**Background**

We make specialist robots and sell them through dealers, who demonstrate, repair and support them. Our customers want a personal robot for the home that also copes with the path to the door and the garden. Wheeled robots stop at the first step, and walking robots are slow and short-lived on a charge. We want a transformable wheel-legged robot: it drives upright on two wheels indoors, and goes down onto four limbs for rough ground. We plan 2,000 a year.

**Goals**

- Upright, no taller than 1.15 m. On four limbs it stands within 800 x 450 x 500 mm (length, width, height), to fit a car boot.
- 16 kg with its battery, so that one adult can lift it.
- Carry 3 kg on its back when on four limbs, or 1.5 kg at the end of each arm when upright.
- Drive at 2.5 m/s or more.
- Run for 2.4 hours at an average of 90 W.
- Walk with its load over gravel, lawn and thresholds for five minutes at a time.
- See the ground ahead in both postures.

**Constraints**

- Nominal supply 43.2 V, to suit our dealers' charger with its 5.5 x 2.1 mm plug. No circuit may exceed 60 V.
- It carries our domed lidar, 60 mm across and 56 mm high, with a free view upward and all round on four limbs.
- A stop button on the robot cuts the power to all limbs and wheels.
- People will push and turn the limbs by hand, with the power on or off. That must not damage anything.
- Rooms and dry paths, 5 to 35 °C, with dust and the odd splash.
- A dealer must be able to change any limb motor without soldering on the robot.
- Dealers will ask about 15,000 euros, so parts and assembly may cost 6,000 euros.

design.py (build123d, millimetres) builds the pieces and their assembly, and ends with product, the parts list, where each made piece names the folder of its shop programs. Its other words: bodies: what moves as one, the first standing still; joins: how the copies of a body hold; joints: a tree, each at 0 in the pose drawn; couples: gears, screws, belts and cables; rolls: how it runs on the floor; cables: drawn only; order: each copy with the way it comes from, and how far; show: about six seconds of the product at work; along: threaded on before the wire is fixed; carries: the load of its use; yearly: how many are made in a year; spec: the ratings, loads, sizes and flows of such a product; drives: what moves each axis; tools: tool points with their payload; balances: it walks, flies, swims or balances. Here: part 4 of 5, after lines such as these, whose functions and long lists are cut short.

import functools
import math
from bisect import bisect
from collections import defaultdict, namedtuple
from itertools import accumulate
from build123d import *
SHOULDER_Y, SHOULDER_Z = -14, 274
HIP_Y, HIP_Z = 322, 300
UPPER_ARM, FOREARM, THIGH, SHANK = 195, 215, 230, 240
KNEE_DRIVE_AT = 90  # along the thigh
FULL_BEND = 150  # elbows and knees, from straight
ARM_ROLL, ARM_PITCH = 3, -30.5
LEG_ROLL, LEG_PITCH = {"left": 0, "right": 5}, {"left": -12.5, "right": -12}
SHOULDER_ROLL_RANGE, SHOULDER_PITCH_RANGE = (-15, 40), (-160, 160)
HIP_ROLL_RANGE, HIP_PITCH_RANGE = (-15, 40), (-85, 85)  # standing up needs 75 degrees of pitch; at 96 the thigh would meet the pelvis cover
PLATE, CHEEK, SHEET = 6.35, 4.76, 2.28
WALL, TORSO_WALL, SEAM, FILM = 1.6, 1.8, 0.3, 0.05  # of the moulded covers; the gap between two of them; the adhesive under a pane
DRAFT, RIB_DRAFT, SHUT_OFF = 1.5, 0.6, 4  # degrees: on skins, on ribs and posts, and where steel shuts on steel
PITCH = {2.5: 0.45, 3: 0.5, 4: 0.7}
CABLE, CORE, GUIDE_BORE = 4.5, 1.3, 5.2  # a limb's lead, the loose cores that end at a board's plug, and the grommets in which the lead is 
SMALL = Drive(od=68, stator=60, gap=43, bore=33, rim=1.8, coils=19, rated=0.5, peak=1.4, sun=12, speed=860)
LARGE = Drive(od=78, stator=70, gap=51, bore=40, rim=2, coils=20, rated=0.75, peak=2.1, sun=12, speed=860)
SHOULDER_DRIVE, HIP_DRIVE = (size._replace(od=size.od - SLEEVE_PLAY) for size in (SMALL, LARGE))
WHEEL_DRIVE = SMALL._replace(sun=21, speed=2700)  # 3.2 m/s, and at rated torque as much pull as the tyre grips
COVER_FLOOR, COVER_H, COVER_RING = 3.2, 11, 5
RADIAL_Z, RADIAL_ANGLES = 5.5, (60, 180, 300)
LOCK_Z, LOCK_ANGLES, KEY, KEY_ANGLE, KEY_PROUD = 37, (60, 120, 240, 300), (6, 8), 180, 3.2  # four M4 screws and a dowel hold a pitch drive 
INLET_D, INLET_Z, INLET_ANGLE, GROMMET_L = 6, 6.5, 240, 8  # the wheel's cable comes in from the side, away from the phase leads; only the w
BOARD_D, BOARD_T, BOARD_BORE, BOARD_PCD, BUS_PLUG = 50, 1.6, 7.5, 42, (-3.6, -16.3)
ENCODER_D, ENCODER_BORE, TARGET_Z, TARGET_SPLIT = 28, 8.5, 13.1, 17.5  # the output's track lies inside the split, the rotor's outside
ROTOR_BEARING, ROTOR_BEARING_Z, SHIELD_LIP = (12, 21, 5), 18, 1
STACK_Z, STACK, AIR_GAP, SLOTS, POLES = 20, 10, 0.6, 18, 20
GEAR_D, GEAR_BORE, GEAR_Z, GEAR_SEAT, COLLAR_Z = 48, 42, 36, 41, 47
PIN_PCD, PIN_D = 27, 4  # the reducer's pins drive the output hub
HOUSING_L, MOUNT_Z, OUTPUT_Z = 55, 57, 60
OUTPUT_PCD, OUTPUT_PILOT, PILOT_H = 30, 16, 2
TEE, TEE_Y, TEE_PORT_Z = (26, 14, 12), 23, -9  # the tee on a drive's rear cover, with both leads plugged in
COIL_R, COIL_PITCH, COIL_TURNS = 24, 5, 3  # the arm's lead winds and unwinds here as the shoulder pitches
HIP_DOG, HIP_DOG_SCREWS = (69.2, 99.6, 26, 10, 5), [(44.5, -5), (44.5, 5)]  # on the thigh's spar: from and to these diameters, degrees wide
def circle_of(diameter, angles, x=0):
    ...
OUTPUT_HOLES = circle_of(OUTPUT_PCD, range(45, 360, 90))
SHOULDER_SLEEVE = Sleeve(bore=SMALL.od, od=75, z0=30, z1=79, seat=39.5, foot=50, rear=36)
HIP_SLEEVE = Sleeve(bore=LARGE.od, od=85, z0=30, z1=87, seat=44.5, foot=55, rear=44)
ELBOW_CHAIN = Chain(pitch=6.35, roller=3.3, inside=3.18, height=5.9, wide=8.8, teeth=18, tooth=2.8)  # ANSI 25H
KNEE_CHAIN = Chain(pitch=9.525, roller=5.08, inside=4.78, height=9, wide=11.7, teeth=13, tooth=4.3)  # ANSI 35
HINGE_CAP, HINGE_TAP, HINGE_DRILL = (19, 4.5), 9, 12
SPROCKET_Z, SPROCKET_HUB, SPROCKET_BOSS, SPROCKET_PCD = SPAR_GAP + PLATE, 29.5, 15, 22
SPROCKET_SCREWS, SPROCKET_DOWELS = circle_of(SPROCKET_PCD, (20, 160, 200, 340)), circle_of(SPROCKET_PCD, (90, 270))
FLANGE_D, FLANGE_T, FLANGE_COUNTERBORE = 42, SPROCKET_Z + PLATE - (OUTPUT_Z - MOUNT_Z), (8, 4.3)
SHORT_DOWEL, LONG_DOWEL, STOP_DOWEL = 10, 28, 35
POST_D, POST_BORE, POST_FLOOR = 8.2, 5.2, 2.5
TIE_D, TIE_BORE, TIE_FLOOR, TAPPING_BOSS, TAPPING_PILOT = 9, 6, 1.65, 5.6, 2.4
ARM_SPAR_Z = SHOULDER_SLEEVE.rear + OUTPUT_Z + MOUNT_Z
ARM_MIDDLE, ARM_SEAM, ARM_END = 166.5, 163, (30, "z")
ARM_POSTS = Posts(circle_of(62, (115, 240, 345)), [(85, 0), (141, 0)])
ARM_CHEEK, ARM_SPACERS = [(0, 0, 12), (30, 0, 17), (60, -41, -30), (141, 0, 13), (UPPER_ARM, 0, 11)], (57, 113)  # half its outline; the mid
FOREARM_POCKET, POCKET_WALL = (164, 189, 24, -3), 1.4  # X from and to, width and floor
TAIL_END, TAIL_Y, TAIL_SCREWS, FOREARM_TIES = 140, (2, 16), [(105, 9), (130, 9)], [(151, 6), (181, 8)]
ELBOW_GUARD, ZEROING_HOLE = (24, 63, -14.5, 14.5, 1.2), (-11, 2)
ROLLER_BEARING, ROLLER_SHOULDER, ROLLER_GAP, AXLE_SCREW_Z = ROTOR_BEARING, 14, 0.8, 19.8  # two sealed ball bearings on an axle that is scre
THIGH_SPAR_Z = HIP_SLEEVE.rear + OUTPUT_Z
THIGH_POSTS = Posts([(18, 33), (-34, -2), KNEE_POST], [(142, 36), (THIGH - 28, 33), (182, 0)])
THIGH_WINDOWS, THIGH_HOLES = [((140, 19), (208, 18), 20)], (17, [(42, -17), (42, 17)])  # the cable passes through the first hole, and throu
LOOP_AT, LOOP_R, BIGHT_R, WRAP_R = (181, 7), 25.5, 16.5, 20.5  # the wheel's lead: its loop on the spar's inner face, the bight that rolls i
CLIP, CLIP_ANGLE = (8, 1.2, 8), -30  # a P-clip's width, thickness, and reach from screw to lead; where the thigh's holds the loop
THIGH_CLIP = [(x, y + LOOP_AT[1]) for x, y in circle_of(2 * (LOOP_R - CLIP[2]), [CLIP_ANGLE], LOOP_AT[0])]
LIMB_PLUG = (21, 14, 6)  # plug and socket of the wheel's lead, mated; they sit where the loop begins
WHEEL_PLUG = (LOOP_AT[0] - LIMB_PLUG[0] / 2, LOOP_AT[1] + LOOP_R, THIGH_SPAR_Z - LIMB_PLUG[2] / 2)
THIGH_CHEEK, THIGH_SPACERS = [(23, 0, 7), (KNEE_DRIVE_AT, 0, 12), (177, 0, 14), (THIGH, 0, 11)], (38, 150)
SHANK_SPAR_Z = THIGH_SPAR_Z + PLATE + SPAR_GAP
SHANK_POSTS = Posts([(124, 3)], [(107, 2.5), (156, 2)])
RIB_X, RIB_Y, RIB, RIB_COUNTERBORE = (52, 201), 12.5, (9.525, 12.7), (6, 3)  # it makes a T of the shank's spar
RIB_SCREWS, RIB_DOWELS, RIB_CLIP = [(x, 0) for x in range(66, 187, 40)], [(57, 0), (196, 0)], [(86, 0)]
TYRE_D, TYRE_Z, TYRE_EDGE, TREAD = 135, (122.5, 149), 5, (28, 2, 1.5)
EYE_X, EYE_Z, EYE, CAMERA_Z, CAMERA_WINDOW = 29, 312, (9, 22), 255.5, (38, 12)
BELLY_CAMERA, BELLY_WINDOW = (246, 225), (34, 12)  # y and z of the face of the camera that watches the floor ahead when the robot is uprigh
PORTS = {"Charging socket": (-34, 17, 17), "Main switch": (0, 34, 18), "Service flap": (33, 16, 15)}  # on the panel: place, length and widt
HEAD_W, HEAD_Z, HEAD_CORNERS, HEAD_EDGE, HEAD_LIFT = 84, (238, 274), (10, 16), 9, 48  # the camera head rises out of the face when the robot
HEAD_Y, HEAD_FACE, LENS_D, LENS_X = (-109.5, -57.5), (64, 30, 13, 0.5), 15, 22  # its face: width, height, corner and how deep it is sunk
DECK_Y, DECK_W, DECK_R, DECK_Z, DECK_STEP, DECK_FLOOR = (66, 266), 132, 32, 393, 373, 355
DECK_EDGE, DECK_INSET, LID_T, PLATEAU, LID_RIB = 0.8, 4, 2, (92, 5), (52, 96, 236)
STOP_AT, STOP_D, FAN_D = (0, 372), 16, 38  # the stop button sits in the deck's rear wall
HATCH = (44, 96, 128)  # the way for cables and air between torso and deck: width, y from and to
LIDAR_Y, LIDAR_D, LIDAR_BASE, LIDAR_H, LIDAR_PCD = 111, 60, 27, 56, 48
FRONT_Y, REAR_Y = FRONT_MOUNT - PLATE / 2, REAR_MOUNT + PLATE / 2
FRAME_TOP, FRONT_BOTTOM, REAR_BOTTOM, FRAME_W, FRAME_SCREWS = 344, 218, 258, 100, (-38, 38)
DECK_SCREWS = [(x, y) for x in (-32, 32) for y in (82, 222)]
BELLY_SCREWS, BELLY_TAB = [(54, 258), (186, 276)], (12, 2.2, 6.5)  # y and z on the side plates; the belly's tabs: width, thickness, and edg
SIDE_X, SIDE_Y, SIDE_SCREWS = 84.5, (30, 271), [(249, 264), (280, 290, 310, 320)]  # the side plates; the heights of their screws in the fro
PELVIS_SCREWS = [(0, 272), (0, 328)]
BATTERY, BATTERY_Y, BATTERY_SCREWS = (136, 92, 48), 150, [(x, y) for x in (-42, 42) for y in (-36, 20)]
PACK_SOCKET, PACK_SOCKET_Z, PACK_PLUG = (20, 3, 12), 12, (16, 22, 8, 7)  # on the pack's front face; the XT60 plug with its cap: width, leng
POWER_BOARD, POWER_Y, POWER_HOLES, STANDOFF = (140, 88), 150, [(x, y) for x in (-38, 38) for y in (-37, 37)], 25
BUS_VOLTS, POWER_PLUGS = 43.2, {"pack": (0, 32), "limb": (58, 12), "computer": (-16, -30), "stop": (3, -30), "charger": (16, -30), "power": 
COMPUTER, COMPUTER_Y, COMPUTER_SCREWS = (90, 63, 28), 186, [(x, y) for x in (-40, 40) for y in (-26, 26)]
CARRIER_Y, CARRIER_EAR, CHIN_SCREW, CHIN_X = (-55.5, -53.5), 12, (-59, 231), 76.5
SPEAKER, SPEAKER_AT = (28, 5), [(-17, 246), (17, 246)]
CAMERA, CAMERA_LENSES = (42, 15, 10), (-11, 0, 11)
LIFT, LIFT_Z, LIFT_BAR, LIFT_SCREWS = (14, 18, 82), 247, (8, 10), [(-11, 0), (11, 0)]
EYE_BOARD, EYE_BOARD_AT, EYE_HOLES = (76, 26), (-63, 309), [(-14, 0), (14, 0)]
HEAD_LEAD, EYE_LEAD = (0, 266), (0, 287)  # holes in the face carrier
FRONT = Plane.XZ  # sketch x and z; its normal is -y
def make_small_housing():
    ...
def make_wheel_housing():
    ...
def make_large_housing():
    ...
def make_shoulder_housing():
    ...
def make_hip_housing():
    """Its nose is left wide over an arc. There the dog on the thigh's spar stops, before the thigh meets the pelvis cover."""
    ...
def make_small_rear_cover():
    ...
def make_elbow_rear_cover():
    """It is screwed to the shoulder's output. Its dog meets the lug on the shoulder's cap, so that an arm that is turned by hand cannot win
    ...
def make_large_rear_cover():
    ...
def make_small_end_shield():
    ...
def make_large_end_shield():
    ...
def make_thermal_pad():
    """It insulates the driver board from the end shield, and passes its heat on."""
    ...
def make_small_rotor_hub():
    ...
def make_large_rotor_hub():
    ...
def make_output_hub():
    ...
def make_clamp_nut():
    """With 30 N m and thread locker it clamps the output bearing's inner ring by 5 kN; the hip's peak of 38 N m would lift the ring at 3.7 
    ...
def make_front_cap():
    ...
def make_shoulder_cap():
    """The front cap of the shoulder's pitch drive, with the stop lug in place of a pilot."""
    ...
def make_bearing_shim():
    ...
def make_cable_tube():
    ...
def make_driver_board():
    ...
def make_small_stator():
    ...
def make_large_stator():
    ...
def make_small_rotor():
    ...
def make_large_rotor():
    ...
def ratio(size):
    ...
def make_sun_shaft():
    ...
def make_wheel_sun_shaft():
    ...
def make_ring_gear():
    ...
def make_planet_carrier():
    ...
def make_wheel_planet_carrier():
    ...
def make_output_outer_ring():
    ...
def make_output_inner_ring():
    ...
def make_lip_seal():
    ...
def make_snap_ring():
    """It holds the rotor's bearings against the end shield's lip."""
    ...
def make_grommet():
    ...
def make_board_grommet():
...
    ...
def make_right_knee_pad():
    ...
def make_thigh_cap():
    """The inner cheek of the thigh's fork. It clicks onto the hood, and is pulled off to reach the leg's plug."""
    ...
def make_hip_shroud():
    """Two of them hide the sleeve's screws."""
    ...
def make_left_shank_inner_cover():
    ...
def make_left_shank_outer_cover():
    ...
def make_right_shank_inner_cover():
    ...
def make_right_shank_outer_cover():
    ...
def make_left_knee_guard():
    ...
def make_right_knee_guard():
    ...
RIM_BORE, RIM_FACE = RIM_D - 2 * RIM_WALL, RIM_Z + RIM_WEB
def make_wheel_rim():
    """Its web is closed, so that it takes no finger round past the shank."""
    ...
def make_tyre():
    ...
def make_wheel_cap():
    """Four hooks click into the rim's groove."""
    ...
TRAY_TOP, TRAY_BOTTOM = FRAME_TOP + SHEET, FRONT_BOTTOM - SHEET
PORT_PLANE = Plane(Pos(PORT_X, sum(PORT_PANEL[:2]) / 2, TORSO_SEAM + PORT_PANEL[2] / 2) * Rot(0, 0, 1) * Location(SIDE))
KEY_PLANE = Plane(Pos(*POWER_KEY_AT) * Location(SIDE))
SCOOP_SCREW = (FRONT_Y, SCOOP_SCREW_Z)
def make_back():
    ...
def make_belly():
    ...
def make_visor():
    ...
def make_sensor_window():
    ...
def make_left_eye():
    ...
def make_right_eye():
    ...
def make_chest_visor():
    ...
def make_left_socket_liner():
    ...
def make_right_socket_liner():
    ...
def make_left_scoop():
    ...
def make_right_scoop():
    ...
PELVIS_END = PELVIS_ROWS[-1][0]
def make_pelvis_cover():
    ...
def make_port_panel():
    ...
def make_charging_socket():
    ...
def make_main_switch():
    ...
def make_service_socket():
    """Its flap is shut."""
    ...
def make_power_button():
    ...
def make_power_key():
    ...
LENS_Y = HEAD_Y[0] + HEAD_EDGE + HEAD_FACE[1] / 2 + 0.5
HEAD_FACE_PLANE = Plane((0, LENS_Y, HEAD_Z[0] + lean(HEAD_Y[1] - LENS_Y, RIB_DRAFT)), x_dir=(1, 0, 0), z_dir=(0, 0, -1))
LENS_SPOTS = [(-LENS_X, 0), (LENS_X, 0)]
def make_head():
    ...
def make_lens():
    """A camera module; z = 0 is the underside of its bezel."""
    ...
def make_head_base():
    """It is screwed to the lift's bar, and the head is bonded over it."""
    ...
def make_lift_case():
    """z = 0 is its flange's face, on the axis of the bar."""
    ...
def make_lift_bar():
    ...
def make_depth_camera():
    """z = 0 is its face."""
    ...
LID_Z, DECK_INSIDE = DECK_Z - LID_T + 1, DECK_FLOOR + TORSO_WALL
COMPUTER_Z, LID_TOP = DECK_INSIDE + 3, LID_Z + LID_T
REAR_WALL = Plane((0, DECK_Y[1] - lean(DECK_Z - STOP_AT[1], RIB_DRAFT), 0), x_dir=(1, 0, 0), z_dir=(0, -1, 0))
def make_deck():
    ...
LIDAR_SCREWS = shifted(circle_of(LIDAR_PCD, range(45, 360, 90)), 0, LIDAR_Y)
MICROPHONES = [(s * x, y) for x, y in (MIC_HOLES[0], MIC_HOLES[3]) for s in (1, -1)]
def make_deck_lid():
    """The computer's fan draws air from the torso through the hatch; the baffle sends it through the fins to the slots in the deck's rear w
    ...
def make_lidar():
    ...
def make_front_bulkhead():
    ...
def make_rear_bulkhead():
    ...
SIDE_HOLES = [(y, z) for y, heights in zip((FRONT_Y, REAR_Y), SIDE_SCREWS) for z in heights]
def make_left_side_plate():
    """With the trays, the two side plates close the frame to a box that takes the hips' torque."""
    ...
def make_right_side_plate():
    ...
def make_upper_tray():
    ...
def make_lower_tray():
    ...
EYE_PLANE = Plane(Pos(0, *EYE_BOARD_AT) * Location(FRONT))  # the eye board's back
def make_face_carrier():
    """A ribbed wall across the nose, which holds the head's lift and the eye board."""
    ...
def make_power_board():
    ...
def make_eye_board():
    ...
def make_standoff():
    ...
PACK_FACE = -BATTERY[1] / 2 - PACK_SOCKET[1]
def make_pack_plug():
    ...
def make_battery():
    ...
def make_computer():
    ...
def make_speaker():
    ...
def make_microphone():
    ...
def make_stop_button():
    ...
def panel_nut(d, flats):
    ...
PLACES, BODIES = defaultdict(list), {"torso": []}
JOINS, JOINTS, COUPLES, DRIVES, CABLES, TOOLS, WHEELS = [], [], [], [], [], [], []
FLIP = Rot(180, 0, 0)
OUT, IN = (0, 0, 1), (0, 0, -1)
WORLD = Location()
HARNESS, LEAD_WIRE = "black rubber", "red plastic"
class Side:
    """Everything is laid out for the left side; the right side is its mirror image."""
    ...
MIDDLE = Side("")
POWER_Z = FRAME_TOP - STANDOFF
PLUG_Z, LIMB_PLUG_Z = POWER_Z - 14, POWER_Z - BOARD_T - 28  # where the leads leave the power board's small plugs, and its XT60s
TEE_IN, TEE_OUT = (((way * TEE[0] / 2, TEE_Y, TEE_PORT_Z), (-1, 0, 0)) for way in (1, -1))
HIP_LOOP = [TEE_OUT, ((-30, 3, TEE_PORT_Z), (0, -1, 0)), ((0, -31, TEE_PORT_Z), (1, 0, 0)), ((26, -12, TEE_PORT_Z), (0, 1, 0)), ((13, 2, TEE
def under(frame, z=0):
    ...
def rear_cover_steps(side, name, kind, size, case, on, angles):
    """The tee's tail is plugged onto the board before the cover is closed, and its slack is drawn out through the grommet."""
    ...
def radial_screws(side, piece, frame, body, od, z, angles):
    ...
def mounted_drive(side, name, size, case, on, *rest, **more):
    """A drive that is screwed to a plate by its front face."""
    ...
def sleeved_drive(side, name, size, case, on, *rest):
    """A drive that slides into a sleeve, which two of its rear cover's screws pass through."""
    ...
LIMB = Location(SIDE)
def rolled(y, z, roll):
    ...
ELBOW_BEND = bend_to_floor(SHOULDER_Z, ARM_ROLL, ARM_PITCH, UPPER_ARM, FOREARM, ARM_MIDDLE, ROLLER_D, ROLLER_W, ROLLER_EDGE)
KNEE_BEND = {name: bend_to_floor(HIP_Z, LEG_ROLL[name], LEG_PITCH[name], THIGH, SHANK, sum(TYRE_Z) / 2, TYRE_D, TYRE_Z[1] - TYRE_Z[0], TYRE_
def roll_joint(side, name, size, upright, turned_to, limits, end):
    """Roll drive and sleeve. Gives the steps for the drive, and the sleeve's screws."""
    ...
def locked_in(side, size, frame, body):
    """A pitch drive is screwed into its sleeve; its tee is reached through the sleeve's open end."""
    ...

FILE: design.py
def service_coil():
    """From the shoulder's tee, round the axis, and back through the coil's middle. The lead's 580 mm share the 160 degrees of pitch, mostly by bending between R21 and R28."""
    first = TEE_PORT_Z - COIL_PITCH / 2
    stops = [TEE_OUT, ((-COIL_R - 3, 7, first + 1), (0, -1, -0.05))]
    for k in range(1, 4 * COIL_TURNS):
        x, y = circle_of(2 * COIL_R, [180 + 90 * k])[0]
        stops.append(((x, y, first - k * COIL_PITCH / 4), (-y, x, -COIL_PITCH / 2 / math.pi)))
    last = stops[-1][0][2]
    return [*stops, ((-19, 6, last - 0.5), (0, -1, 0)), ((-8, -6.5, last + 5), (0.8, 0, 0.6)), ((0, 0, 0), OUT)]


def folding_joint(side, name, link_name, chain, upper, lower, spar, base, drive_at, hinge_at, spacers, bend, size, turn, lower_steps):
    """Elbow or knee: the drive on the upper spar, the hinge, the chain between them, and the cheek over it all. base lies on the upper spar's outer face.
    Gives the step for the spar's bush, the steps for all else, and where the drive's case stands."""
    title, full, top, limits = name.title(), f"{side.name} {name}", cheek_z(chain), (bend - FULL_BEND, bend)
    driven, face, axle = f"{full} sprocket", base * Pos(hinge_at, 0), base * Pos(drive_at, 0)
    folded, driving = face * Rot(0, 0, -bend), axle * Rot(0, 0, -bend - (hinge_at - drive_at) / chain.pitch * 360 / chain.teeth)
    case, output = (frame * Pos(0, 0, -PLATE - MOUNT_Z) for frame in (axle * Rot(0, 0, turn), driving))

    def sprocket_on(frame, body, pin, lift):
        wheel, pin = side.put(f"{title} sprocket", frame, body), side.put(pin, frame * Pos(0, 0, lift), body)
        dowels = [side.put("Short dowel", frame * Pos(*spot, SPROCKET_Z - SHORT_DOWEL / 2), body) for spot in SPROCKET_DOWELS]
        JOINS.extend([copy, wheel, "press"] for copy in (pin, *dowels))
        screws = side.screws("Screw M3x14" if chain is KNEE_CHAIN else "Button screw M3x12", frame * Pos(0, 0, chain_z(chain) + chain.tooth / 2), body, SPROCKET_SCREWS)
        return wheel, [*side.group(f"{body.partition(' ')[2]} chain wheel", [side.step(wheel), side.step(pin, frame, IN), side.step(dowels, frame, IN)], frame, OUT, 30), screws]

    (first, first_steps), (second, second_steps) = sprocket_on(driving, driven, "Stub pin", top - cheek_z(ELBOW_CHAIN)), sprocket_on(folded, lower, f"{title} pin", 0)
    links = side.put("{} knee chain" if chain is KNEE_CHAIN else "Elbow chain", axle * Pos(0, 0, chain_z(chain)), upper, flat=True)
    cheek_copy, bush = side.put(f"{link_name} cheek", base * Pos(0, 0, top + CHEEK / 2), upper), side.put("Hinge bush", face, upper)
    bushes = [side.put("Hinge bush", under(frame, top), upper) for frame in (axle, face)]
    JOINS.extend([[bush, spar, "press"], *[[copy, cheek_copy, "press"] for copy in bushes]])
    side.hinge(full, upper, lower, face, limits)
    COUPLES.append({"follows": driven, "drive": full, "between": [first, second], "belt": links})
    steps = [*mounted_drive(side, f"{name} sprocket", size, case, upper, output, driven, limits, joint=full, closed=()),
             side.step(side.put("Sprocket flange", output * Pos(0, 0, OUTPUT_Z), driven), face), side.screws("Screw M4x16", output * Pos(0, 0, OUTPUT_Z + FLANGE_T - FLANGE_COUNTERBORE[1]), driven, OUTPUT_HOLES), *first_steps,
             *side.group(f"{name} lever", [lower_steps[0], *second_steps, *lower_steps[1:]], face, OUT, 90)]
    for x in spacers:
        dowel_name, length = ("Stop dowel", STOP_DOWEL) if x == THIGH_SPACERS[0] else ("Long dowel", LONG_DOWEL)  # the one next to the hip also holds the hip's dog
        block_copy, dowel_copy = side.put(f"{link_name} spacer", base * Pos(x, 0), upper), side.put(dowel_name, base * Pos(x, 0, top + CHEEK - 0.3 - length), upper)
        JOINS.append([dowel_copy, block_copy, "press"])
        steps += side.group(f"{name} spacer {x}", [side.step(block_copy), side.step(dowel_copy, face)], face, OUT, 30)
    steps += [{"put": [links], "in_place": "opened"}, *side.group(f"{name} cheek", [side.step(cheek_copy), side.step(bushes, face, IN)], face, OUT, 20),
              side.screws("Sunk screw M4x30", base * Pos(0, 0, top + CHEEK), upper, spacer_screws(spacers), 40)]
    return side.step(bush, face), steps, case


def lead_clip(side, seat, body):
    """Gives the steps for a P-clip and its screw, and the lead's stops at its two ends."""
    wide, thick, reach = CLIP
    steps = [side.step(side.put("Lead clip", seat, body), seat, OUT, 15), side.screws("Button screw M3x8", seat * Pos(0, 0, 2 * thick), body, travel=15)]
    return steps, [(body, seat, (reach, y, CLIP_Z), (0, 1, 0)) for y in (-wide / 2, wide / 2)]


def knee_loop(bend):
    """From the thigh's clip round the bight, and up through the spar's window. The bight rolls toward the hip as the knee straightens."""
    x, y, z = LOOP_AT[0] - WRAP_R * math.radians(FULL_BEND - bend) / 2, LOOP_AT[1] - LOOP_R, THIGH_SPAR_Z - CLIP_Z
    return [((x, y, z), (-1, 0, 0)), ((x - BIGHT_R, y + BIGHT_R, z), (0, 1, 0)), ((x, y + 2 * BIGHT_R, z + 2), (1, 0.05, 0.25)), ((THIGH - 18, WRAP_R - 2, THIGH_SPAR_Z + PLATE + CABLE / 2), (1, 0.15, 0.2))]


def covers(side, name, link, body, spar_z, posts):
    """Both covers of a link and their screws. Gives the steps, and the covers."""
    shells = [side.put(f"{{}} {name} {which} cover", link, body) for which in ("inner", "outer")]
    return [side.step(shells[0], link, IN, 90), side.step(shells[1], link, OUT),
            side.screws("Screw M2.5x8", link * Pos(0, 0, spar_z + PLATE + POST_FLOOR), body, posts.outer, 45),
            side.screws("Tapping screw 2.9x16", under(link, spar_z - TIE_FLOOR), body, [(x, -y) for x, y in posts.ties], 45)], shells


def arm(side):
    """Gives the steps for the roll drive, for the shoulder, and for hanging the arm on."""
    shoulder, upper, fore, roller = (f"{side.name} {n}" for n in ("shoulder", "upper arm", "forearm", "roller"))
    size, base = SHOULDER_SLEEVE, rolled(SHOULDER_Y, SHOULDER_Z, ARM_ROLL)
    link = base * Rot(0, 0, ARM_PITCH)
    lower = link * Pos(UPPER_ARM, 0) * Rot(0, 0, -ELBOW_BEND)
    roll_steps, foot, foot_screws = roll_joint(side, "shoulder", size, rolled(SHOULDER_Y, SHOULDER_Z, 0), base, [a - ARM_ROLL for a in SHOULDER_ROLL_RANGE], -1)
    case, drum = base * Pos(0, 0, size.rear), link * Pos(0, 0, size.rear + OUTPUT_Z)
    pitch = sleeved_drive(side, "shoulder pitch", SHOULDER_DRIVE, case, shoulder, link * Pos(0, 0, size.rear), upper, [a - ARM_PITCH for a in SHOULDER_PITCH_RANGE])
    pitch += [side.step(side.put("Elbow rear cover", drum, upper), link), side.screws("Sunk screw M4x12", drum * Pos(0, 0, COVER_FLOOR), upper, OUTPUT_HOLES)]
    shoulder_steps = [side.step(side.put("Shoulder sleeve", base, shoulder), foot, OUT, 30), foot_screws, *side.group("shoulder drum", pitch, base), *locked_in(side, size, base, shoulder)]
    side.cable(CABLE, HARNESS, *[(shoulder, case, *stop) for stop in service_coil()], *[(upper, drum, (0, 0, z), OUT) for z in (TARGET_Z - OUTPUT_Z, PILOT_H)])

    spar = side.put("Upper arm spar", link * Pos(0, 0, ARM_SPAR_Z + PLATE / 2), upper, flat=True)
    tail = side.put("Forearm spar", lower * Pos(0, 0, TAIL_Z + PLATE / 2), fore, flat=True)
    bush, elbow, _ = folding_joint(side, "elbow", "Arm", ELBOW_CHAIN, upper, fore, spar, link * Pos(0, 0, ARM_SPAR_Z + PLATE), 0, UPPER_ARM, ARM_SPACERS, ELBOW_BEND, SMALL, 0, [side.step(tail)])
    end = under(lower, ARM_SPAR_Z + PLATE + ELBOW_PIN_END)
    end_cap = [side.step(side.put("Hinge cap", end, fore), end, OUT, 15), side.screws("Sunk screw M4x12", end * Pos(0, 0, HINGE_CAP[1]), fore)]
    tip = lower * Pos(FOREARM, 0, ARM_MIDDLE)
    forearm, half, guard = side.put("{} forearm inner half", lower, fore), side.put("{} forearm outer half", lower, fore), side.put("Elbow guard", lower * Pos(0, 0, FORK_Z - ELBOW_GUARD[4] - 0.1), fore)
    pocket = side.put("Forearm pocket", lower * Location(POCKET_PLANE) * Pos(0, 0, -FOREARM_POCKET[3]), fore)
    core, tread, axle = side.put("Roller core", tip, roller), side.put("Roller tread", tip, roller), side.put("Roller axle", tip, fore)
    bearings = [(side.put("Roller outer ring", seat, roller), side.put("Roller inner ring", seat, fore)) for seat in (tip * Pos(0, 0, z) for z in (ROLLER_STEP, -ROLLER_END))]
    (arm_covers, shells), strip = covers(side, "arm", link, upper, ARM_SPAR_Z, ARM_POSTS), side.put("{} arm guard", link, upper)
    JOINS.extend([[guard, forearm, "glue"], [pocket, forearm, "glue"], [tread, core, "glue"], [strip, shells[1], "glue"], *[[ring_copy, seat, "press"] for pair in bearings for ring_copy, seat in zip(pair, (core, axle))]])
    side.hinge(roller, fore, roller, tip)
    WHEELS.append([roller, tread])
    TOOLS.append({"on": forearm, "at": side.point(tip, 0, 0, 0), "payload_kg": 1.5})
    wheel = side.group("roller", [side.step(core), side.step(tread, tip), side.step(bearings[0], tip, OUT, 15), side.step(axle, tip, IN), side.step(bearings[1], tip, IN, 15)], tip, OUT, 45)
    fork = [side.step(forearm), side.step(guard, lower, OUT, 30), side.step(pocket, lower, OUT, 30), *wheel, side.screws("Sunk screw M3x12", under(tip) * Pos(0, 0, AXLE_SCREW_Z), fore)]
    steps = [side.step(spar), bush, *elbow, *arm_covers, side.step(strip, link, (0, -1, 1), 15),
             *side.group("fork", fork, lower, IN, 60), side.screws("Screw M3x10", under(lower, TAIL_Z - 4), fore, [(x, -y) for x, y in TAIL_SCREWS]), *end_cap,
             side.step(half, lower, OUT), side.screws("Tapping screw 2.9x9.5", under(lower, ARM_MIDDLE - POST_FLOOR), fore, [(x, -y) for x, y in FOREARM_TIES], 40), side.screws("Sunk screw M3x12", tip * Pos(0, 0, AXLE_SCREW_Z), fore)]
    return roll_steps, shoulder_steps, [*side.group("arm", steps, link, OUT, 60), *radial_screws(side, "Sunk screw M3x8", drum, upper, SMALL.od, RADIAL_Z, RADIAL_ANGLES)]


def leg(side):
    """Gives the steps for the roll drive, for the hip, and for hanging the leg on."""
    hip, thigh, shank, wheel = (f"{side.name} {n}" for n in ("hip", "thigh", "shank", "wheel"))
    size, roll, pitch, bend = HIP_SLEEVE, LEG_ROLL[side.name], LEG_PITCH[side.name], KNEE_BEND[side.name]
    base, about = rolled(HIP_Y, HIP_Z, roll), Rot(0, 0, 180)
    link = base * Rot(0, 0, pitch)
    lower = link * Pos(THIGH, 0) * Rot(0, 0, -bend)
    roll_steps, foot, foot_screws = roll_joint(side, "hip", size, rolled(HIP_Y, HIP_Z, 0) * about, base * about, [roll - a for a in HIP_ROLL_RANGE[::-1]], 1)
    holder, cap = side.put("Hip sleeve", base * about, hip), side.put("Thigh cap", link, thigh)
    locking = locked_in(side, size, base * about, hip)
    for place in (base * about, base * about * Pos(0, 0, size.z0 + size.z1) * FLIP):
        shroud = side.put("Hip shroud", place * Pos(0, 0, size.z0 + size.z1) * FLIP if side.sign < 0 else place, hip)
        locking.append(side.step(shroud, place, (0, 1, 0), 70))
        JOINS.append([shroud, holder, "glue"])

    case, output = base * about * Pos(0, 0, size.rear), link * Pos(0, 0, size.rear)
    spar = side.put("Thigh spar", link * Pos(0, 0, THIGH_SPAR_Z + PLATE / 2), thigh, flat=True)
    drum = [*side.group("hip drum", sleeved_drive(side, "hip pitch", HIP_DRIVE, case, hip, output, thigh, [a - pitch for a in HIP_PITCH_RANGE]), link, IN, 30),
            side.screws("Screw M4x16", link * Pos(0, 0, THIGH_SPAR_Z + PLATE), thigh, OUTPUT_HOLES)]
    dog_seat = under(link, THIGH_SPAR_Z)
    dog = [side.step(side.put("Hip dog", dog_seat, thigh), dog_seat, OUT, 30), side.screws("Screw M3x10", dog_seat * Pos(0, 0, HIP_DOG[4]), thigh, HIP_DOG_SCREWS)]  # a loose pin lines it up with the spar while they are tightened
    axle, rib_seat = lower * Pos(SHANK, 0) * about, under(lower * Pos(0, RIB_Y), SHANK_SPAR_Z)
    motor = axle * Pos(0, 0, SHANK_SPAR_Z - MOUNT_Z)
    rib, rib_dowels = side.put("Shank rib", rib_seat, shank), [side.put("Short dowel", rib_seat * Pos(*spot, -SHORT_DOWEL / 2), shank) for spot in RIB_DOWELS]
    shank_steps = [side.step(side.put("Shank spar", lower * Pos(0, 0, SHANK_SPAR_Z + PLATE / 2), shank, flat=True)),
                   *side.group("rib", [side.step(rib), side.step(rib_dowels, rib_seat, IN)], rib_seat, OUT, 20), side.screws("Screw M3x16", rib_seat * Pos(0, 0, RIB[1] - RIB_COUNTERBORE[1]), shank, RIB_SCREWS),
                   *mounted_drive(side, "wheel", WHEEL_DRIVE, motor * Rot(0, 0, -side.sign * INLET_ANGLE), shank, motor, wheel)]
    shank_covers, shank_shells = covers(side, "shank", lower, shank, SHANK_SPAR_Z, SHANK_POSTS)
    guard, pad = side.put("{} knee guard", lower, shank), side.put("{} knee pad", link, thigh)
    shank_clip, in_shank_clip = lead_clip(side, rib_seat * Pos(*RIB_CLIP[0], RIB[1]) * Rot(0, 0, -90), shank)
    shank_steps += [*shank_clip, *shank_covers, side.step(guard, lower, (0, -1, 0), 70)]
    bush, knee, knee_case = folding_joint(side, "knee", "Thigh", KNEE_CHAIN, thigh, shank, spar, link * Pos(0, 0, THIGH_SPAR_Z + PLATE), KNEE_DRIVE_AT, THIGH, THIGH_SPACERS, bend, LARGE, 180, shank_steps)
    plug, (thigh_clip, in_thigh_clip) = side.put("Limb plug", link * Pos(*WHEEL_PLUG), thigh), lead_clip(side, under(link * Pos(*THIGH_CLIP[0]) * Rot(0, 0, CLIP_ANGLE), THIGH_SPAR_Z), thigh)
    knee += [*rear_cover_steps(side, "knee", "Large", LARGE, knee_case, thigh, RADIAL_ANGLES), side.step(plug, link, IN, 20), *thigh_clip]
    thigh_covers, thigh_shells = covers(side, "thigh", link, thigh, THIGH_SPAR_Z, THIGH_POSTS)
    rim, tyre, lid = side.put("Wheel rim", axle, wheel), side.put("Tyre", axle * Pos(0, 0, sum(TYRE_Z) / 2), wheel), side.put("Wheel cap", axle, wheel)
    JOINS.extend([[cap, thigh_shells[0], "snap"], [guard, shank_shells[0], "glue"], [pad, thigh_shells[1], "glue"], [tyre, rim, "glue"], [lid, rim, "snap"], [plug, spar, "glue"], *[[copy, rib, "press"] for copy in rib_dowels]])
    WHEELS.append([wheel, tyre])
    steps = [side.step(spar), bush, *dog, *drum, *knee, *thigh_covers, side.step(pad, link, (0, 1, 0), 20),
             *side.group("tyred rim", [side.step(rim), side.step(tyre, axle)], axle, OUT, 30), side.screws("Screw M4x16", axle * Pos(0, 0, RIM_FACE), wheel, OUTPUT_HOLES, 50), side.step(lid, axle)]

    (x, y, z), half_plug, on, ahead = WHEEL_PLUG, LIMB_PLUG[0] / 2, lambda body, frame, *stops: [(body, frame, *stop) for stop in stops], (1, 0, 0)
    level = THIGH_SPAR_Z - MOUNT_Z + TEE_PORT_Z
    side.cable(CABLE, HARNESS, *on(hip, case, *HIP_LOOP), *on(thigh, link, ((0, 0, 109), OUT), ((19, -10, 123), (1, -0.45, 0)), ((*THIGH_HOLES[1][0], 107), (0.25, -0.1, -1)), ((52, -25, 90), (0.2, -0.2, -1)),
                                          ((54, -27, 54), (0.1, 0, -1))), (thigh, knee_case, *TEE_IN))
    side.cable(CABLE, HARNESS, (thigh, knee_case, *TEE_OUT), *on(thigh, link, ((119, -3, level), (0, 1, 0)), ((96, 24, level), (-1, 0, 0)), ((70, 26, level), (-1, 0, 0)), ((54.5, 27, 54), OUT), ((56, 29, 82), (0.2, 0.2, 1)), ((72, 37.5, 98), (1, 0.3, 0.2)), ((102, 36, 100), (1, -0.3, -0.1)), ((138, 27.5, 100), ahead), ((x - half_plug, y, z), ahead)))
    blade, slant = SHANK_SPAR_Z + PLATE / 2, LOOP_R / math.sqrt(2)
    side.cable(CABLE, HARNESS, *on(thigh, link, ((x + half_plug, y, z), ahead), ((LOOP_AT[0] + slant, LOOP_AT[1] + slant, z), (1, -1, 0))), *in_thigh_clip, *on(thigh, link, *knee_loop(bend), ((THIGH, WRAP_R, blade), ahead)),
               *on(shank, lower, ((0, WRAP_R, blade), ahead), ((36, 22, blade), ahead)), *in_shank_clip, *on(shank, lower, ((125, 14, 94), (1, -0.2, 0)), ((160, 11, 95), (1, -0.1, 0)), ((195.5, 1, 72), (0, -0.1, -1))),
               *on(shank, motor, ((SMALL.od / 2, 0, INLET_Z), (-1, 0, 0)), ((SMALL.od / 2 - GROMMET_L, 0, INLET_Z), (-1, 0, 0))))
    return roll_steps, [side.step(holder, foot, OUT, 30), foot_screws], [*side.group("leg", steps, link, OUT, 90), *locking, {"put": [cap], "path": [side.way(base, (0, 0, -6)), side.way(base, (0, 120, 0))]}]


SIDES = [Side("left"), Side("right")]

def whole_robot():
    """The order of assembly."""
    m, rear, front, below = MIDDLE, (0, 1, 0), (0, -1, 0), IN
    arms, legs = [arm(side) for side in SIDES], [leg(side) for side in SIDES]
    both = lambda limbs, k: [step for limb in limbs for step in limb[k]]
    put = lambda piece, place=WORLD: m.put(piece, place, "torso")
    down = lambda piece, z, spots: m.screws(piece, Pos(0, 0, z), "torso", spots)
    up = lambda piece, z, spots: m.screws(piece, under(WORLD, z), "torso", [(x, -y) for x, y in spots])
    facing = lambda y: Pos(0, y, 0) * Location(FRONT)
    backing = lambda y: facing(y) * Rot(0, 180, 0)
    edge = lambda y: [(x, y) for x in FRAME_SCREWS]
    power = under(Pos(0, POWER_Y, POWER_Z))

    upper_tray, lower_tray = put("Upper tray"), put("Lower tray")
    battery, pack_plug = put("Battery", Pos(0, BATTERY_Y, FRONT_BOTTOM)), put("Pack plug", Pos(0, BATTERY_Y + PACK_FACE, FRONT_BOTTOM + PACK_SOCKET_Z))
    JOINS.append([pack_plug, battery, "press"])
    upper_nuts = [put("Clinch nut", under(Pos(*spot), FRAME_TOP)) for spot in DECK_SCREWS]
    JOINS.extend([nut, upper_tray, "press"] for nut in upper_nuts)
    standoffs = [m.step([put("Standoff", Pos(x, y + POWER_Y, POWER_Z)) for x, y in POWER_HOLES], WORLD, below), down("Button screw M3x8", TRAY_TOP, shifted(POWER_HOLES, 0, POWER_Y))]
    board = [m.step(put("Power board", power), WORLD, below), m.screws("Button screw M3x8", power * Pos(0, 0, BOARD_T), "torso", POWER_HOLES)]
    side_plates = []
    for side in SIDES:
        sheet, nuts = side.put("{} side plate", LIMB * Pos(0, 0, SIDE_X), "torso"), [side.put("Clinch nut", under(LIMB * Pos(*spot), SIDE_X), "torso") for spot in BELLY_SCREWS]
        JOINS.extend([nut, sheet, "press"] for nut in nuts)
        side_plates += [*side.group("side plate", [side.step(sheet), side.step(nuts, LIMB, IN)], LIMB), side.screws("Sunk screw M3x8", LIMB * Pos(0, 0, SIDE_X + SHEET), "torso", SIDE_HOLES)]
    frame = [m.step(put("Front bulkhead", facing(FRONT_Y))), *both(arms, 0), *m.group("upper tray", [m.step(upper_tray), m.step(upper_nuts, WORLD, below), *standoffs, *board], WORLD), down("Button screw M3x8", TRAY_TOP, edge(FRONT_Y)),
             *m.group("pelvis", [m.step(put("Rear bulkhead", facing(REAR_Y))), *both(legs, 0)], WORLD, below), down("Button screw M3x8", TRAY_TOP, edge(REAR_Y)),
             *side_plates, *m.group("battery bay", [m.step(lower_tray), m.step(battery, WORLD), up("Button screw M3x8", TRAY_BOTTOM, shifted(BATTERY_SCREWS, 0, BATTERY_Y))], WORLD, below),
             up("Button screw M3x8", TRAY_BOTTOM, edge(FRONT_Y)), up("Button screw M3x8", REAR_BOTTOM - SHEET, edge(REAR_Y))]

    lift, face, ride = facing(CARRIER_Y[1]) * Pos(0, LIFT_Z), Location(HEAD_FACE_PLANE), lambda piece, place=WORLD: m.put(piece, place, "head")
    case, bar, base, head = put("Lift case", lift), ride("Lift bar", lift), ride("Head base"), ride("Head")
    lenses, camera = [ride("Lens", face * Pos(*spot, -HEAD_FACE[3])) for spot in LENS_SPOTS], ride("Depth camera", facing(HEAD_Y[0] + TORSO_WALL) * Pos(0, CAMERA_Z))
    JOINTS.append({"name": "head lift", "type": "slide", "on": "torso", "moves": "head", "at": m.point(lift, 0, 0, 0), "axis": list(front), "range": [0, HEAD_LIFT]})
    DRIVES.append({"joint": "head lift", "by": [case, bar], "rated": 15, "peak": 30, "speed": 60, "brake": False})
    carrier = [m.step(put("Face carrier")), m.step([case, bar], WORLD, rear), m.screws("Button screw M3x8", facing(CARRIER_Y[0]) * Pos(0, LIFT_Z), "torso", LIFT_SCREWS),
               m.step(base, WORLD, front), m.screws("Button screw M3x8", facing(HEAD_Y[1] - 2) * Pos(0, LIFT_Z), "head"),
               *m.group("head", [m.step(head), m.step(camera, WORLD, rear, 60), m.step(lenses, face, OUT, 15)], WORLD, front, 20),
               m.step(put("Eye board", Location(EYE_PLANE)), WORLD, front), m.screws("Tapping screw 2.9x9.5", Location(EYE_PLANE) * Pos(0, 0, BOARD_T), "torso", EYE_HOLES)]

    sideways = lambda piece, x, *spots: [side.screws(piece, LIMB * Pos(0, 0, x), "torso", spots) for side in SIDES]
    belly, back, chest, visor_copy, window, eyes = put("Belly"), put("Back"), put("Chest visor"), put("Visor"), put("Sensor window"), [put("Left eye"), put("Right eye")]
    liners, floor_camera = [put(f"{side.name.title()} socket liner") for side in SIDES], put("Depth camera", under(Pos(0, *BELLY_CAMERA)))
    key, ports, scoops = Location(KEY_PLANE), Location(PORT_PLANE), [put(f"{side.name.title()} scoop") for side in SIDES]
    button, panel, fittings = [put("Power button", key), put("Power key", key)], put("Port panel", ports), [put(name, ports) for name in ("Charging socket", "Main switch", "Service socket")]
    shells = [m.step(pack_plug, WORLD, front, 12), m.step(put("Pelvis cover"), WORLD, rear, 60), m.screws("Button screw M3x8", backing(PELVIS_END), "torso", PELVIS_SCREWS),
              *m.group("belly", [m.step(belly), m.step(chest, WORLD, below), m.step(floor_camera, WORLD), m.step(button, key, OUT, 15), *m.group("face carrier", carrier, WORLD),
                                 *sideways("Tapping screw 2.9x9.5", CHIN_X + POST_FLOOR, CHIN_SCREW)], WORLD, below, 140), *sideways("Button screw M3x8", SIDE_X + SHEET + BELLY_TAB[1], *BELLY_SCREWS),
              m.step(back, WORLD, OUT, 120), *[side.step(liner, LIMB, OUT, 55) for side, liner in zip(SIDES, liners)],
              *[side.step(dished, LIMB, OUT, 40) for side, dished in zip(SIDES, scoops)], *sideways("Screw M2.5x8", SIDE_X + POST_FLOOR, SCOOP_SCREW),
              *m.group("port panel", [m.step(panel), m.step(fittings, ports, OUT, 15)], ports, OUT, 20), m.step(window, WORLD, front), *m.group("visor", [m.step(visor_copy), m.step(eyes, WORLD, front)], WORLD, front)]

    deck, lid, mics, speakers = put("Deck"), put("Deck lid"), [put("Microphone", Pos(*spot, LID_Z)) for spot in MICROPHONES], [put("Speaker", Pos(*spot, DECK_INSIDE)) for spot in SPEAKER_AT]
    stop = Location(REAR_WALL) * Pos(*STOP_AT) * Rot(-RIB_DRAFT, 0, 0) * FLIP
    top = [*m.group("deck", [m.step(deck), m.step(speakers, WORLD), m.step(put("Stop button", stop), stop), m.step(put("Stop nut", stop * Pos(0, 0, -TORSO_WALL - 2)), stop, IN, 20),
                             m.step(put("Computer", Pos(0, COMPUTER_Y, COMPUTER_Z)), WORLD), up("Sunk screw M3x10", DECK_FLOOR + 0.2, shifted(COMPUTER_SCREWS, 0, COMPUTER_Y))], WORLD),
           down("Screw M3x16", DECK_INSIDE, DECK_SCREWS),
           *m.group("lid", [m.step(lid), m.step(put("Lidar", Pos(0, LIDAR_Y, LID_TOP)), WORLD), up("Button screw M3x8", LID_Z, LIDAR_SCREWS), m.step(mics, WORLD, below)], WORLD)]
    JOINS.extend([[a, b, "glue"] for a, b in [(visor_copy, back), (window, belly), (chest, belly), (floor_camera, belly), (panel, back), (camera, head), (head, base), *[(lens, head) for lens in lenses],
                                              *[(liner, belly) for liner in liners], *[(dished, back) for dished in scoops],
                                              *[(lens, visor_copy) for lens in eyes], *[(speaker, deck) for speaker in speakers], *[(mic, lid) for mic in mics]]])
    JOINS.extend([[lid, deck, "snap"], [button[0], belly, "press"], *[[fitting, panel, "press"] for fitting in fittings]])
    TOOLS.append({"on": lid, "at": [0, COMPUTER_Y, LID_TOP + PLATEAU[1]], "payload_kg": 3})
    return [*frame, *both(arms, 1), *shells, *both(legs, 1), *both(legs, 2), *both(arms, 2), *top]


def torso_cables():
    def run(d, finish, *stops):
        MIDDLE.cable(d, finish, *[("torso", WORLD, at, way) for at, way in stops])

    def up_to_deck(x, z):
        """From behind the power board, over it, and through the hatch."""
        return ((x, POWER_Y + 51, z), OUT), ((x, POWER_Y + 36, 334), front), ((x, HATCH[2] + 4, 336), front), ((x, HATCH[2] - 12, 352), OUT)

    front, rear, port, over = (0, -1, 0), (0, 1, 0), COMPUTER_Y - 31, DECK_INSIDE + 8
    mouth, low = BATTERY_Y + PACK_FACE - PACK_PLUG[1], FRONT_BOTTOM + PACK_SOCKET_Z
    run(7, LEAD_WIRE, ((0, mouth, low), front), ((0, mouth - 25, low + 25), OUT), ((0, mouth - 3, low + 52), (0, 1, 0.3)), ((0, mouth + 19, low + 59), (0, 1, 0.4)), ((0, POWER_Y - POWER_PLUGS["pack"][1], POWER_Z - BOARD_T), OUT))
    lane = [((-16, HATCH[2], over + 3), (-0.5, 1, 0.3)), ((-40, 168, 380), rear), ((-40, 212, 380), rear), ((-14, 232, 374), (1, 0.4, -0.1))]
    for name, d, x, ends in (("stop", 2.5, -10, [*lane, ((STOP_AT[0], DECK_Y[1] - 20, STOP_AT[1]), rear)]), ("computer", 3.5, -5, [((-6, HATCH[2] + 3, over), rear), ((-8, port, 365), rear)])):
        px, py = POWER_PLUGS[name]
        run(d, HARNESS, ((px, POWER_Y - py, PLUG_Z), IN), (((px + x) / 2, POWER_Y + 40.5, PLUG_Z - 12), (x - px, 21, 0)), *up_to_deck(x, PLUG_Z + 2), *ends)
    behind = lambda name, deep, up=0: (tuple(PORT_PLANE.from_local_coords((PORTS[name][0], up * PORTS[name][2] / 2, 2 - deep))), (0, 0, -up))
    key = lambda along, way: (tuple(KEY_PLANE.from_local_coords((along, 0, -8))), tuple(way * KEY_PLANE.z_dir))
    px, py = POWER_PLUGS["power"]
    run(3, HARNESS, ((POWER_PLUGS["charger"][0], POWER_Y - POWER_PLUGS["charger"][1], PLUG_Z), IN), ((30, 165, 283), (1, -1, 0)), ((48, 150, 283), (1, -0.1, 0)), ((76, 146, 296), (0.3, 0, 1)), ((85.5, 138, 305), (1, -0.6, 0)), ((92, 122, 292), (0, -0.5, -1)), behind("Charging socket", 8.5, 1))
    run(CORE, HARNESS, ((px + 1.25, POWER_Y - py, PLUG_Z), IN), ((38, 166, 278), (1, -1, -0.2)), ((62, 150, 271), (1, 0, -0.1)), ((78, 150, 260), (0.5, 0, -1)), ((88, 150, 250), (1, 0, 0.3)), behind("Main switch", 8, -1))
    run(CORE, HARNESS, (behind("Main switch", 7, -1)[0], IN), ((86, 130, 243), (-0.5, -1, -0.3)), ((80, 104, 233), (0, -1, -0.2)), key(10, 1))
    run(CORE, HARNESS, key(4, -1), ((76, 104, 237), (0, 1, 0.3)), ((80, 132, 246), (0, 1, 0.3)), ((76, 146, 260), (-0.5, 0, 1)), ((62, 146, 271), (-1, 0, 0.1)), ((36, 163, 277), (-1, 1, 0.2)), ((px - 1.25, POWER_Y - py, PLUG_Z), OUT))
    run(2.5, HARNESS, (behind("Service flap", 4.5, 1)[0], OUT), ((91, 178, 303), (-0.2, 0, 1)), ((78, 172, 322), (-1, -0.2, 0.3)), ((58, 160, 326), (-1, -0.3, 0)), ((14, 140, 336), (-0.5, -1, 0.1)), ((9, HATCH[2] - 12, 352), OUT), ((9, HATCH[2] + 3, over), rear), ((8, port, 365), rear))
    run(3, HARNESS, ((0, BELLY_CAMERA[0] - 3, BELLY_CAMERA[1] + CAMERA[2]), OUT), ((0, 236, 257), (0, -0.5, 1)), ((0, 214, 290), (0, -0.6, 1)), *up_to_deck(0, 315), ((0, HATCH[2] + 3, over), rear), ((0, port, 365), rear))
    run(4, HARNESS, ((0, LIDAR_Y, LID_TOP), IN), ((4, 130, 378), (0.3, 1, -0.3)), ((14, port, 365), rear))
    forward = lambda x: [((1.5 * x, port, 365), front), ((x, HATCH[2] - 6, 372), front), ((x, HATCH[1] + 8, 352), IN), ((x, 84, 326), front), ((x, FRONT_Y, 324), front)]  # they pass clear of the arms' coils
    run(3, HARNESS, *forward(14), ((5, -25, 324), front), ((1, -44, 302), IN), ((0, CARRIER_Y[1], EYE_LEAD[1]), front), ((0, EYE_BOARD_AT[0], EYE_BOARD_AT[1] - 8), OUT))
    for x in (-1, 1):  # two twisted pairs to the head's lift: its supply, and its signal
        run(1.5, HARNESS, *forward(19 + x)[:4], ((x, 52, 300), IN), ((x, 48, 262), IN), ((x, CARRIER_Y[1] + LIFT[2], LIFT_Z + 2), front))
    loop = [("torso", WORLD, *stop) for stop in (*forward(-14), ((-4, -8, 322), front), ((0, -26, 300), IN), ((0, -32, 274), (0, -0.4, -1)), ((0, CARRIER_Y[1], HEAD_LEAD[1]), front))]  # the head draws its lead out of this loop
    MIDDLE.cable(3, HARNESS, *loop, *[("head", WORLD, *stop) for stop in (((0, HEAD_Y[1] - 2, HEAD_LEAD[1]), front), ((0, HEAD_Y[0] + TORSO_WALL + CAMERA[2], CAMERA_Z + 3), front))])
    for x, _ in LENS_SPOTS:
        MIDDLE.cable(1.5, HARNESS, ("head", WORLD, (x, LENS_Y, HEAD_Z[0] + 6.5), OUT), ("head", WORLD, (x / 2, HEAD_Y[0] + TORSO_WALL + CAMERA[2], CAMERA_Z + 3), front))
    for x, y in shifted(SPEAKER_AT, -1) + shifted(SPEAKER_AT, 1):  # two wires to each speaker
        run(1, HARNESS, ((x, y - SPEAKER[0] / 2, DECK_INSIDE + 3.5), front), ((x, COMPUTER_Y + COMPUTER[1] / 2, 365), front))
    for x, y in shifted(MICROPHONES, 0, -1) + shifted(MICROPHONES, 0, 1):  # and to each microphone
        run(1, HARNESS, ((x, y, LID_Z - 2.7), IN), ((math.copysign(COMPUTER[0] / 2, x), y, 365), (-x, 0, 0)))


ORDER = whole_robot()
torso_cables()


def copies(name, piece):
    return [place * piece for place in PLACES[name]]


if __name__ == "__main__":
    assembly = Compound(children=[
        *copies("Small housing", make_small_housing()),  # Small housing
        *copies("Wheel housing", make_wheel_housing()),  # Wheel housing
        *copies("Small stator", make_small_stator()),  # Small stator
        *copies("Small end shield", make_small_end_shield()),  # Small end shield
        *copies("Ring gear", make_ring_gear()),  # Ring gear
        *copies("Output outer ring", make_output_outer_ring()),  # Output outer ring
        *copies("Front cap", make_front_cap()),  # Front cap
        *copies("Shoulder cap", make_shoulder_cap()),  # Shoulder cap
        *copies("Lip seal", make_lip_seal()),  # Lip seal
        *copies("Small rotor", make_small_rotor()),  # Small rotor
        *copies("Small rotor hub", make_small_rotor_hub()),  # Small rotor hub
        *copies("Sun shaft", make_sun_shaft()),  # Sun shaft
        *copies("Rotor target", make_rotor_target()),  # Rotor target
        *copies("Output hub", make_output_hub()),  # Output hub
        *copies("Planet carrier", make_planet_carrier()),  # Planet carrier
        *copies("Output inner ring", make_output_inner_ring()),  # Output inner ring
        *copies("Cable tube", make_cable_tube()),  # Cable tube
        *copies("Output target", make_output_target()),  # Output target
        *copies("Output dowel", dowel(PIN_D, 8)),  # Output dowel
        *copies("Clamp nut", make_clamp_nut()),  # Clamp nut
        *copies("Snap ring", make_snap_ring()),  # Snap ring
        *copies("Bearing shim", make_bearing_shim()),  # Bearing shim
        *copies("Rotor outer ring", outer_ring(*ROTOR_BEARING)),  # Rotor outer ring
        *copies("Rotor inner ring", inner_ring(*ROTOR_BEARING)),  # Rotor inner ring
        *copies("Thermal pad", make_thermal_pad()),  # Thermal pad
        *copies("Driver board", make_driver_board()),  # Driver board
        *copies("Encoder head", make_encoder_head()),  # Encoder head
        *copies("Board grommet", make_board_grommet()),  # Board grommet
        *copies("Hub grommet", make_hub_grommet()),  # Hub grommet
        *copies("Cover grommet", make_cover_grommet()),  # Cover grommet
        *copies("Cord grip", make_cord_grip()),  # Cord grip
        *copies("Lead sleeve", make_lead_sleeve()),  # Lead sleeve
        *copies("Tee", make_tee()),  # Tee
        *copies("Small rear cover", make_small_rear_cover()),  # Small rear cover
        *copies("Elbow rear cover", make_elbow_rear_cover()),  # Elbow rear cover
        *copies("Grommet", make_grommet()),  # Grommet
        *copies("Shoulder sleeve", make_shoulder_sleeve()),  # Shoulder sleeve
        *copies("Shoulder housing", make_shoulder_housing()),  # Shoulder housing
        *copies("Sleeve key", dowel(*KEY)),  # Sleeve key
        *copies("Limb plug", make_limb_plug()),  # Limb plug
        *copies("Lead clip", make_lead_clip()),  # Lead clip
        *copies("Upper arm spar", make_upper_arm_spar()),  # Upper arm spar
        *copies("Forearm spar", make_forearm_spar()),  # Forearm spar
        *copies("Arm spacer", make_arm_spacer()),  # Arm spacer
        *copies("Arm cheek", make_arm_cheek()),  # Arm cheek
        *copies("Long dowel", dowel(PIN_D, LONG_DOWEL)),  # Long dowel
        *copies("Stop dowel", dowel(PIN_D, STOP_DOWEL)),  # Stop dowel
        *copies("Short dowel", dowel(PIN_D, SHORT_DOWEL)),  # Short dowel
        *copies("Sprocket flange", make_sprocket_flange()),  # Sprocket flange
        *copies("Elbow sprocket", make_elbow_sprocket()),  # Elbow sprocket
        *copies("Elbow chain", make_elbow_chain()),  # Elbow chain
        *copies("Stub pin", make_stub_pin()),  # Stub pin
        *copies("Elbow pin", make_elbow_pin()),  # Elbow pin
        *copies("Hinge bush", make_hinge_bush()),  # Hinge bush
        *copies("Hinge cap", make_hinge_cap()),  # Hinge cap
        *copies("Left forearm inner half", make_left_forearm_inner_half()),  # Left forearm inner half
        *copies("Left forearm outer half", make_left_forearm_outer_half()),  # Left forearm outer half
        *copies("Forearm pocket", make_forearm_pocket()),  # Forearm pocket
        *copies("Elbow guard", make_elbow_guard()),  # Elbow guard
        *copies("Roller core", make_roller_core()),  # Roller core
        *copies("Roller tread", make_roller_tread()),  # Roller tread
        *copies("Roller axle", make_roller_axle()),  # Roller axle
        *copies("Roller outer ring", outer_ring(*ROLLER_BEARING)),  # Roller outer ring
        *copies("Roller inner ring", inner_ring(*ROLLER_BEARING)),  # Roller inner ring
        *copies("Left arm guard", make_left_arm_guard()),  # Left arm guard
        *copies("Right arm guard", make_right_arm_guard()),  # Right arm guard
        *copies("Left arm inner cover", make_left_arm_inner_cover()),  # Left arm inner cover
        *copies("Left arm outer cover", make_left_arm_outer_cover()),  # Left arm outer cover
        *copies("Right forearm inner half", make_right_forearm_inner_half()),  # Right forearm inner half
        *copies("Right forearm outer half", make_right_forearm_outer_half()),  # Right forearm outer half
        *copies("Right arm inner cover", make_right_arm_inner_cover()),  # Right arm inner cover
        *copies("Right arm outer cover", make_right_arm_outer_cover()),  # Right arm outer cover
        *copies("Hip sleeve", make_hip_sleeve()),  # Hip sleeve
        *copies("Thigh cap", make_thigh_cap()),  # Thigh cap
        *copies("Hip shroud", make_hip_shroud()),  # Hip shroud
        *copies("Hip housing", make_hip_housing()),  # Hip housing
        *copies("Hip dog", make_hip_dog()),  # Hip dog
        *copies("Thigh spar", make_thigh_spar()),  # Thigh spar
        *copies("Thigh spacer", make_thigh_spacer()),  # Thigh spacer
        *copies("Thigh cheek", make_thigh_cheek()),  # Thigh cheek
        *copies("Large housing", make_large_housing()),  # Large housing
        *copies("Large stator", make_large_stator()),  # Large stator
        *copies("Large end shield", make_large_end_shield()),  # Large end shield
        *copies("Large rotor", make_large_rotor()),  # Large rotor
        *copies("Large rotor hub", make_large_rotor_hub()),  # Large rotor hub
        *copies("Large rear cover", make_large_rear_cover()),  # Large rear cover
        *copies("Shank spar", make_shank_spar()),  # Shank spar
        *copies("Shank rib", make_shank_rib()),  # Shank rib
        *copies("Wheel sun shaft", make_wheel_sun_shaft()),  # Wheel sun shaft
        *copies("Wheel ring gear", make_ring_gear()),  # Wheel ring gear
        *copies("Wheel planet carrier", make_wheel_planet_carrier()),  # Wheel planet carrier
        *copies("Left shank inner cover", make_left_shank_inner_cover()),  # Left shank inner cover
        *copies("Left shank outer cover", make_left_shank_outer_cover()),  # Left shank outer cover
        *copies("Left knee guard", make_left_knee_guard()),  # Left knee guard
        *copies("Left knee pad", make_left_knee_pad()),  # Left knee pad
        *copies("Knee pin", make_knee_pin()),  # Knee pin
        *copies("Knee sprocket", make_knee_sprocket()),  # Knee sprocket
        *copies("Left knee chain", make_left_knee_chain()),  # Left knee chain
        *copies("Right knee chain", make_right_knee_chain()),  # Right knee chain
        *copies("Left thigh inner cover", make_left_thigh_inner_cover()),  # Left thigh inner cover
        *copies("Left thigh outer cover", make_left_thigh_outer_cover()),  # Left thigh outer cover
        *copies("Wheel rim", make_wheel_rim()),  # Wheel rim
        *copies("Tyre", make_tyre()),  # Tyre
        *copies("Wheel cap", make_wheel_cap()),  # Wheel cap
        *copies("Right shank inner cover", make_right_shank_inner_cover()),  # Right shank inner cover
        *copies("Right shank outer cover", make_right_shank_outer_cover()),  # Right shank outer cover
        *copies("Right knee guard", make_right_knee_guard()),  # Right knee guard
        *copies("Right knee pad", make_right_knee_pad()),  # Right knee pad
        *copies("Right thigh inner cover", make_right_thigh_inner_cover()),  # Right thigh inner cover
        *copies("Right thigh outer cover", make_right_thigh_outer_cover()),  # Right thigh outer cover
        *copies("Upper tray", make_upper_tray()),  # Upper tray
        *copies("Lower tray", make_lower_tray()),  # Lower tray
        *copies("Clinch nut", make_clinch_nut()),  # Clinch nut
        *copies("Standoff", make_standoff()),  # Standoff
        *copies("Left side plate", make_left_side_plate()),  # Left side plate
        *copies("Right side plate", make_right_side_plate()),  # Right side plate
        *copies("Front bulkhead", make_front_bulkhead()),  # Front bulkhead
        *copies("Rear bulkhead", make_rear_bulkhead()),  # Rear bulkhead
        *copies("Power board", make_power_board()),  # Power board
        *copies("Battery", make_battery()),  # Battery
        *copies("Pack plug", make_pack_plug()),  # Pack plug
        *copies("Face carrier", make_face_carrier()),  # Face carrier
        *copies("Speaker", make_speaker()),  # Speaker
        *copies("Depth camera", make_depth_camera()),  # Depth camera
        *copies("Eye board", make_eye_board()),  # Eye board
        *copies("Visor", make_visor()),  # Visor
        *copies("Sensor window", make_sensor_window()),  # Sensor window
        *copies("Left eye", make_left_eye()),  # Left eye
        *copies("Right eye", make_right_eye()),  # Right eye
        *copies("Back", make_back()),  # Back
        *copies("Left socket liner", make_left_socket_liner()),  # Left socket liner
        *copies("Right socket liner", make_right_socket_liner()),  # Right socket liner
        *copies("Left scoop", make_left_scoop()),  # Left scoop
        *copies("Right scoop", make_right_scoop()),  # Right scoop
        *copies("Belly", make_belly()),  # Belly
        *copies("Chest visor", make_chest_visor()),  # Chest visor
        *copies("Port panel", make_port_panel()),  # Port panel
        *copies("Main switch", make_main_switch()),  # Main switch
        *copies("Service socket", make_service_socket()),  # Service socket
        *copies("Power key", make_power_key()),  # Power key
        *copies("Head", make_head()),  # Head
        *copies("Head base", make_head_base()),  # Head base
        *copies("Lens", make_lens()),  # Lens
        *copies("Lift case", make_lift_case()),  # Lift case
        *copies("Lift bar", make_lift_bar()),  # Lift bar
        *copies("Pelvis cover", make_pelvis_cover()),  # Pelvis cover
        *copies("Deck", make_deck()),  # Deck
        *copies("Deck lid", make_deck_lid()),  # Deck lid
        *copies("Microphone", make_microphone()),  # Microphone
        *copies("Stop button", make_stop_button()),  # Stop button
        *copies("Stop nut", panel_nut(STOP_D, 19)),  # Stop nut
        *copies("Power button", make_power_button()),  # Power button
        *copies("Charging socket", make_charging_socket()),  # Charging socket
        *copies("Computer", make_computer()),  # Computer
        *copies("Lidar", make_lidar()),  # Lidar
        *copies("Screw M2.5x5", cap_screw(2.5, 5)),  # Screw M2.5x5
        *copies("Sunk screw M3x8", sunk_screw(3, 8)),  # Sunk screw M3x8
        *copies("Screw M3x14", cap_screw(3, 14)),  # Screw M3x14
        *copies("Screw M4x20", cap_screw(4, 20)),  # Screw M4x20
        *copies("Button screw M3x8", button_screw(8)),  # Button screw M3x8
        *copies("Sunk screw M3x12", sunk_screw(3, 12)),  # Sunk screw M3x12
        *copies("Sunk screw M4x12", sunk_screw(4, 12)),  # Sunk screw M4x12
        *copies("Tapping screw 2.9x16", tapping_screw(2.9, 16)),  # Tapping screw 2.9x16
        *copies("Screw M3x10", cap_screw(3, 10)),  # Screw M3x10
        *copies("Screw M4x16", cap_screw(4, 16)),  # Screw M4x16
        *copies("Tapping screw 2.9x9.5", tapping_screw(2.9, 9.5)),  # Tapping screw 2.9x9.5
        *copies("Screw M2.5x8", cap_screw(2.5, 8)),  # Screw M2.5x8
        *copies("Sunk screw M3x10", sunk_screw(3, 10)),  # Sunk screw M3x10
        *copies("Screw M3x16", cap_screw(3, 16)),  # Screw M3x16
        *copies("Sunk screw M4x8", sunk_screw(4, 8)),  # Sunk screw M4x8
        *copies("Sunk screw M4x30", sunk_screw(4, 30)),  # Sunk screw M4x30
        *copies("Button screw M3x12", button_screw(12)),  # Button screw M3x12
    ])

WHITE, BLACK, ANODISED, HARD_ANODISED, BARE = "#f2f2f4 plastic", "#1b1b1d plastic", "#1c1c1e anodised", "#55565a anodised", "aluminium"
AL, AL_HARD, AL_SHEET, STAINLESS = "aluminium 6061-T6", "aluminium 7075-T6", "aluminium 5052-H32", "stainless steel 303"


def made(material, finish, *names, **more):
    return {name: {"folder": name.lower().replace(" ", "_"), "material": material, "finish": finish, **more} for name in names}


def handed(*names):
    return [f"{side} {name}" for name in names for side in ("Left", "Right")]


def sized(*names):
    return [f"{size} {name}" for name in names for size in ("Small", "Large")]


def unit(what, material, finish, grams, **more):
    return {"bought": what, "material": material, "finish": finish, "grams": grams, **more}


def tapped(d, runs, male=False, pitch=None):
    return [{"male": male, "d": d, "pitch": pitch or PITCH[d], "from": list(a), "to": list(b)} for a, b in runs]


def upright_taps(spots):
    return tapped(3, [((x, y, 0), (x, y, 7)) for x, y in spots])


def motor_units(kind, size, stator_grams, rotor_grams):
    motor = f"frameless torque motor {size.stator} x {STACK}, bore {size.bore}, {size.rated} N m, 48 V"
    return {f"{kind} stator": unit(motor, "laminated silicon steel, copper", "copper", stator_grams), f"{kind} rotor": unit(motor, "steel ring with neodymium magnets", "nickel", rotor_grams)}


def step_of(front, rear, lifted):
    """One diagonal pair of limbs in a trot."""
    swing = {f"{front} shoulder pitch": -14, f"{front} shoulder roll": 5, f"{front} elbow": -22, f"{rear} hip pitch": 6, f"{rear} hip roll": -5, f"{rear} knee": -18}
    return {joint: angle * lifted for joint, angle in swing.items()}


JOINT_GEARS, WHEEL_GEARS = (f"two-stage planetary reducer set {GEAR_D} x 13, hollow sun, seats ground to k6, {ratio(size):g}:1" for size in (SMALL, WHEEL_DRIVE))
ENCODER_NAME = f"dual inductive absolute encoder {ENCODER_BORE} x {ENCODER_D}, head and two targets, 16 bit each, SPI, 3.3 V 40 mA"
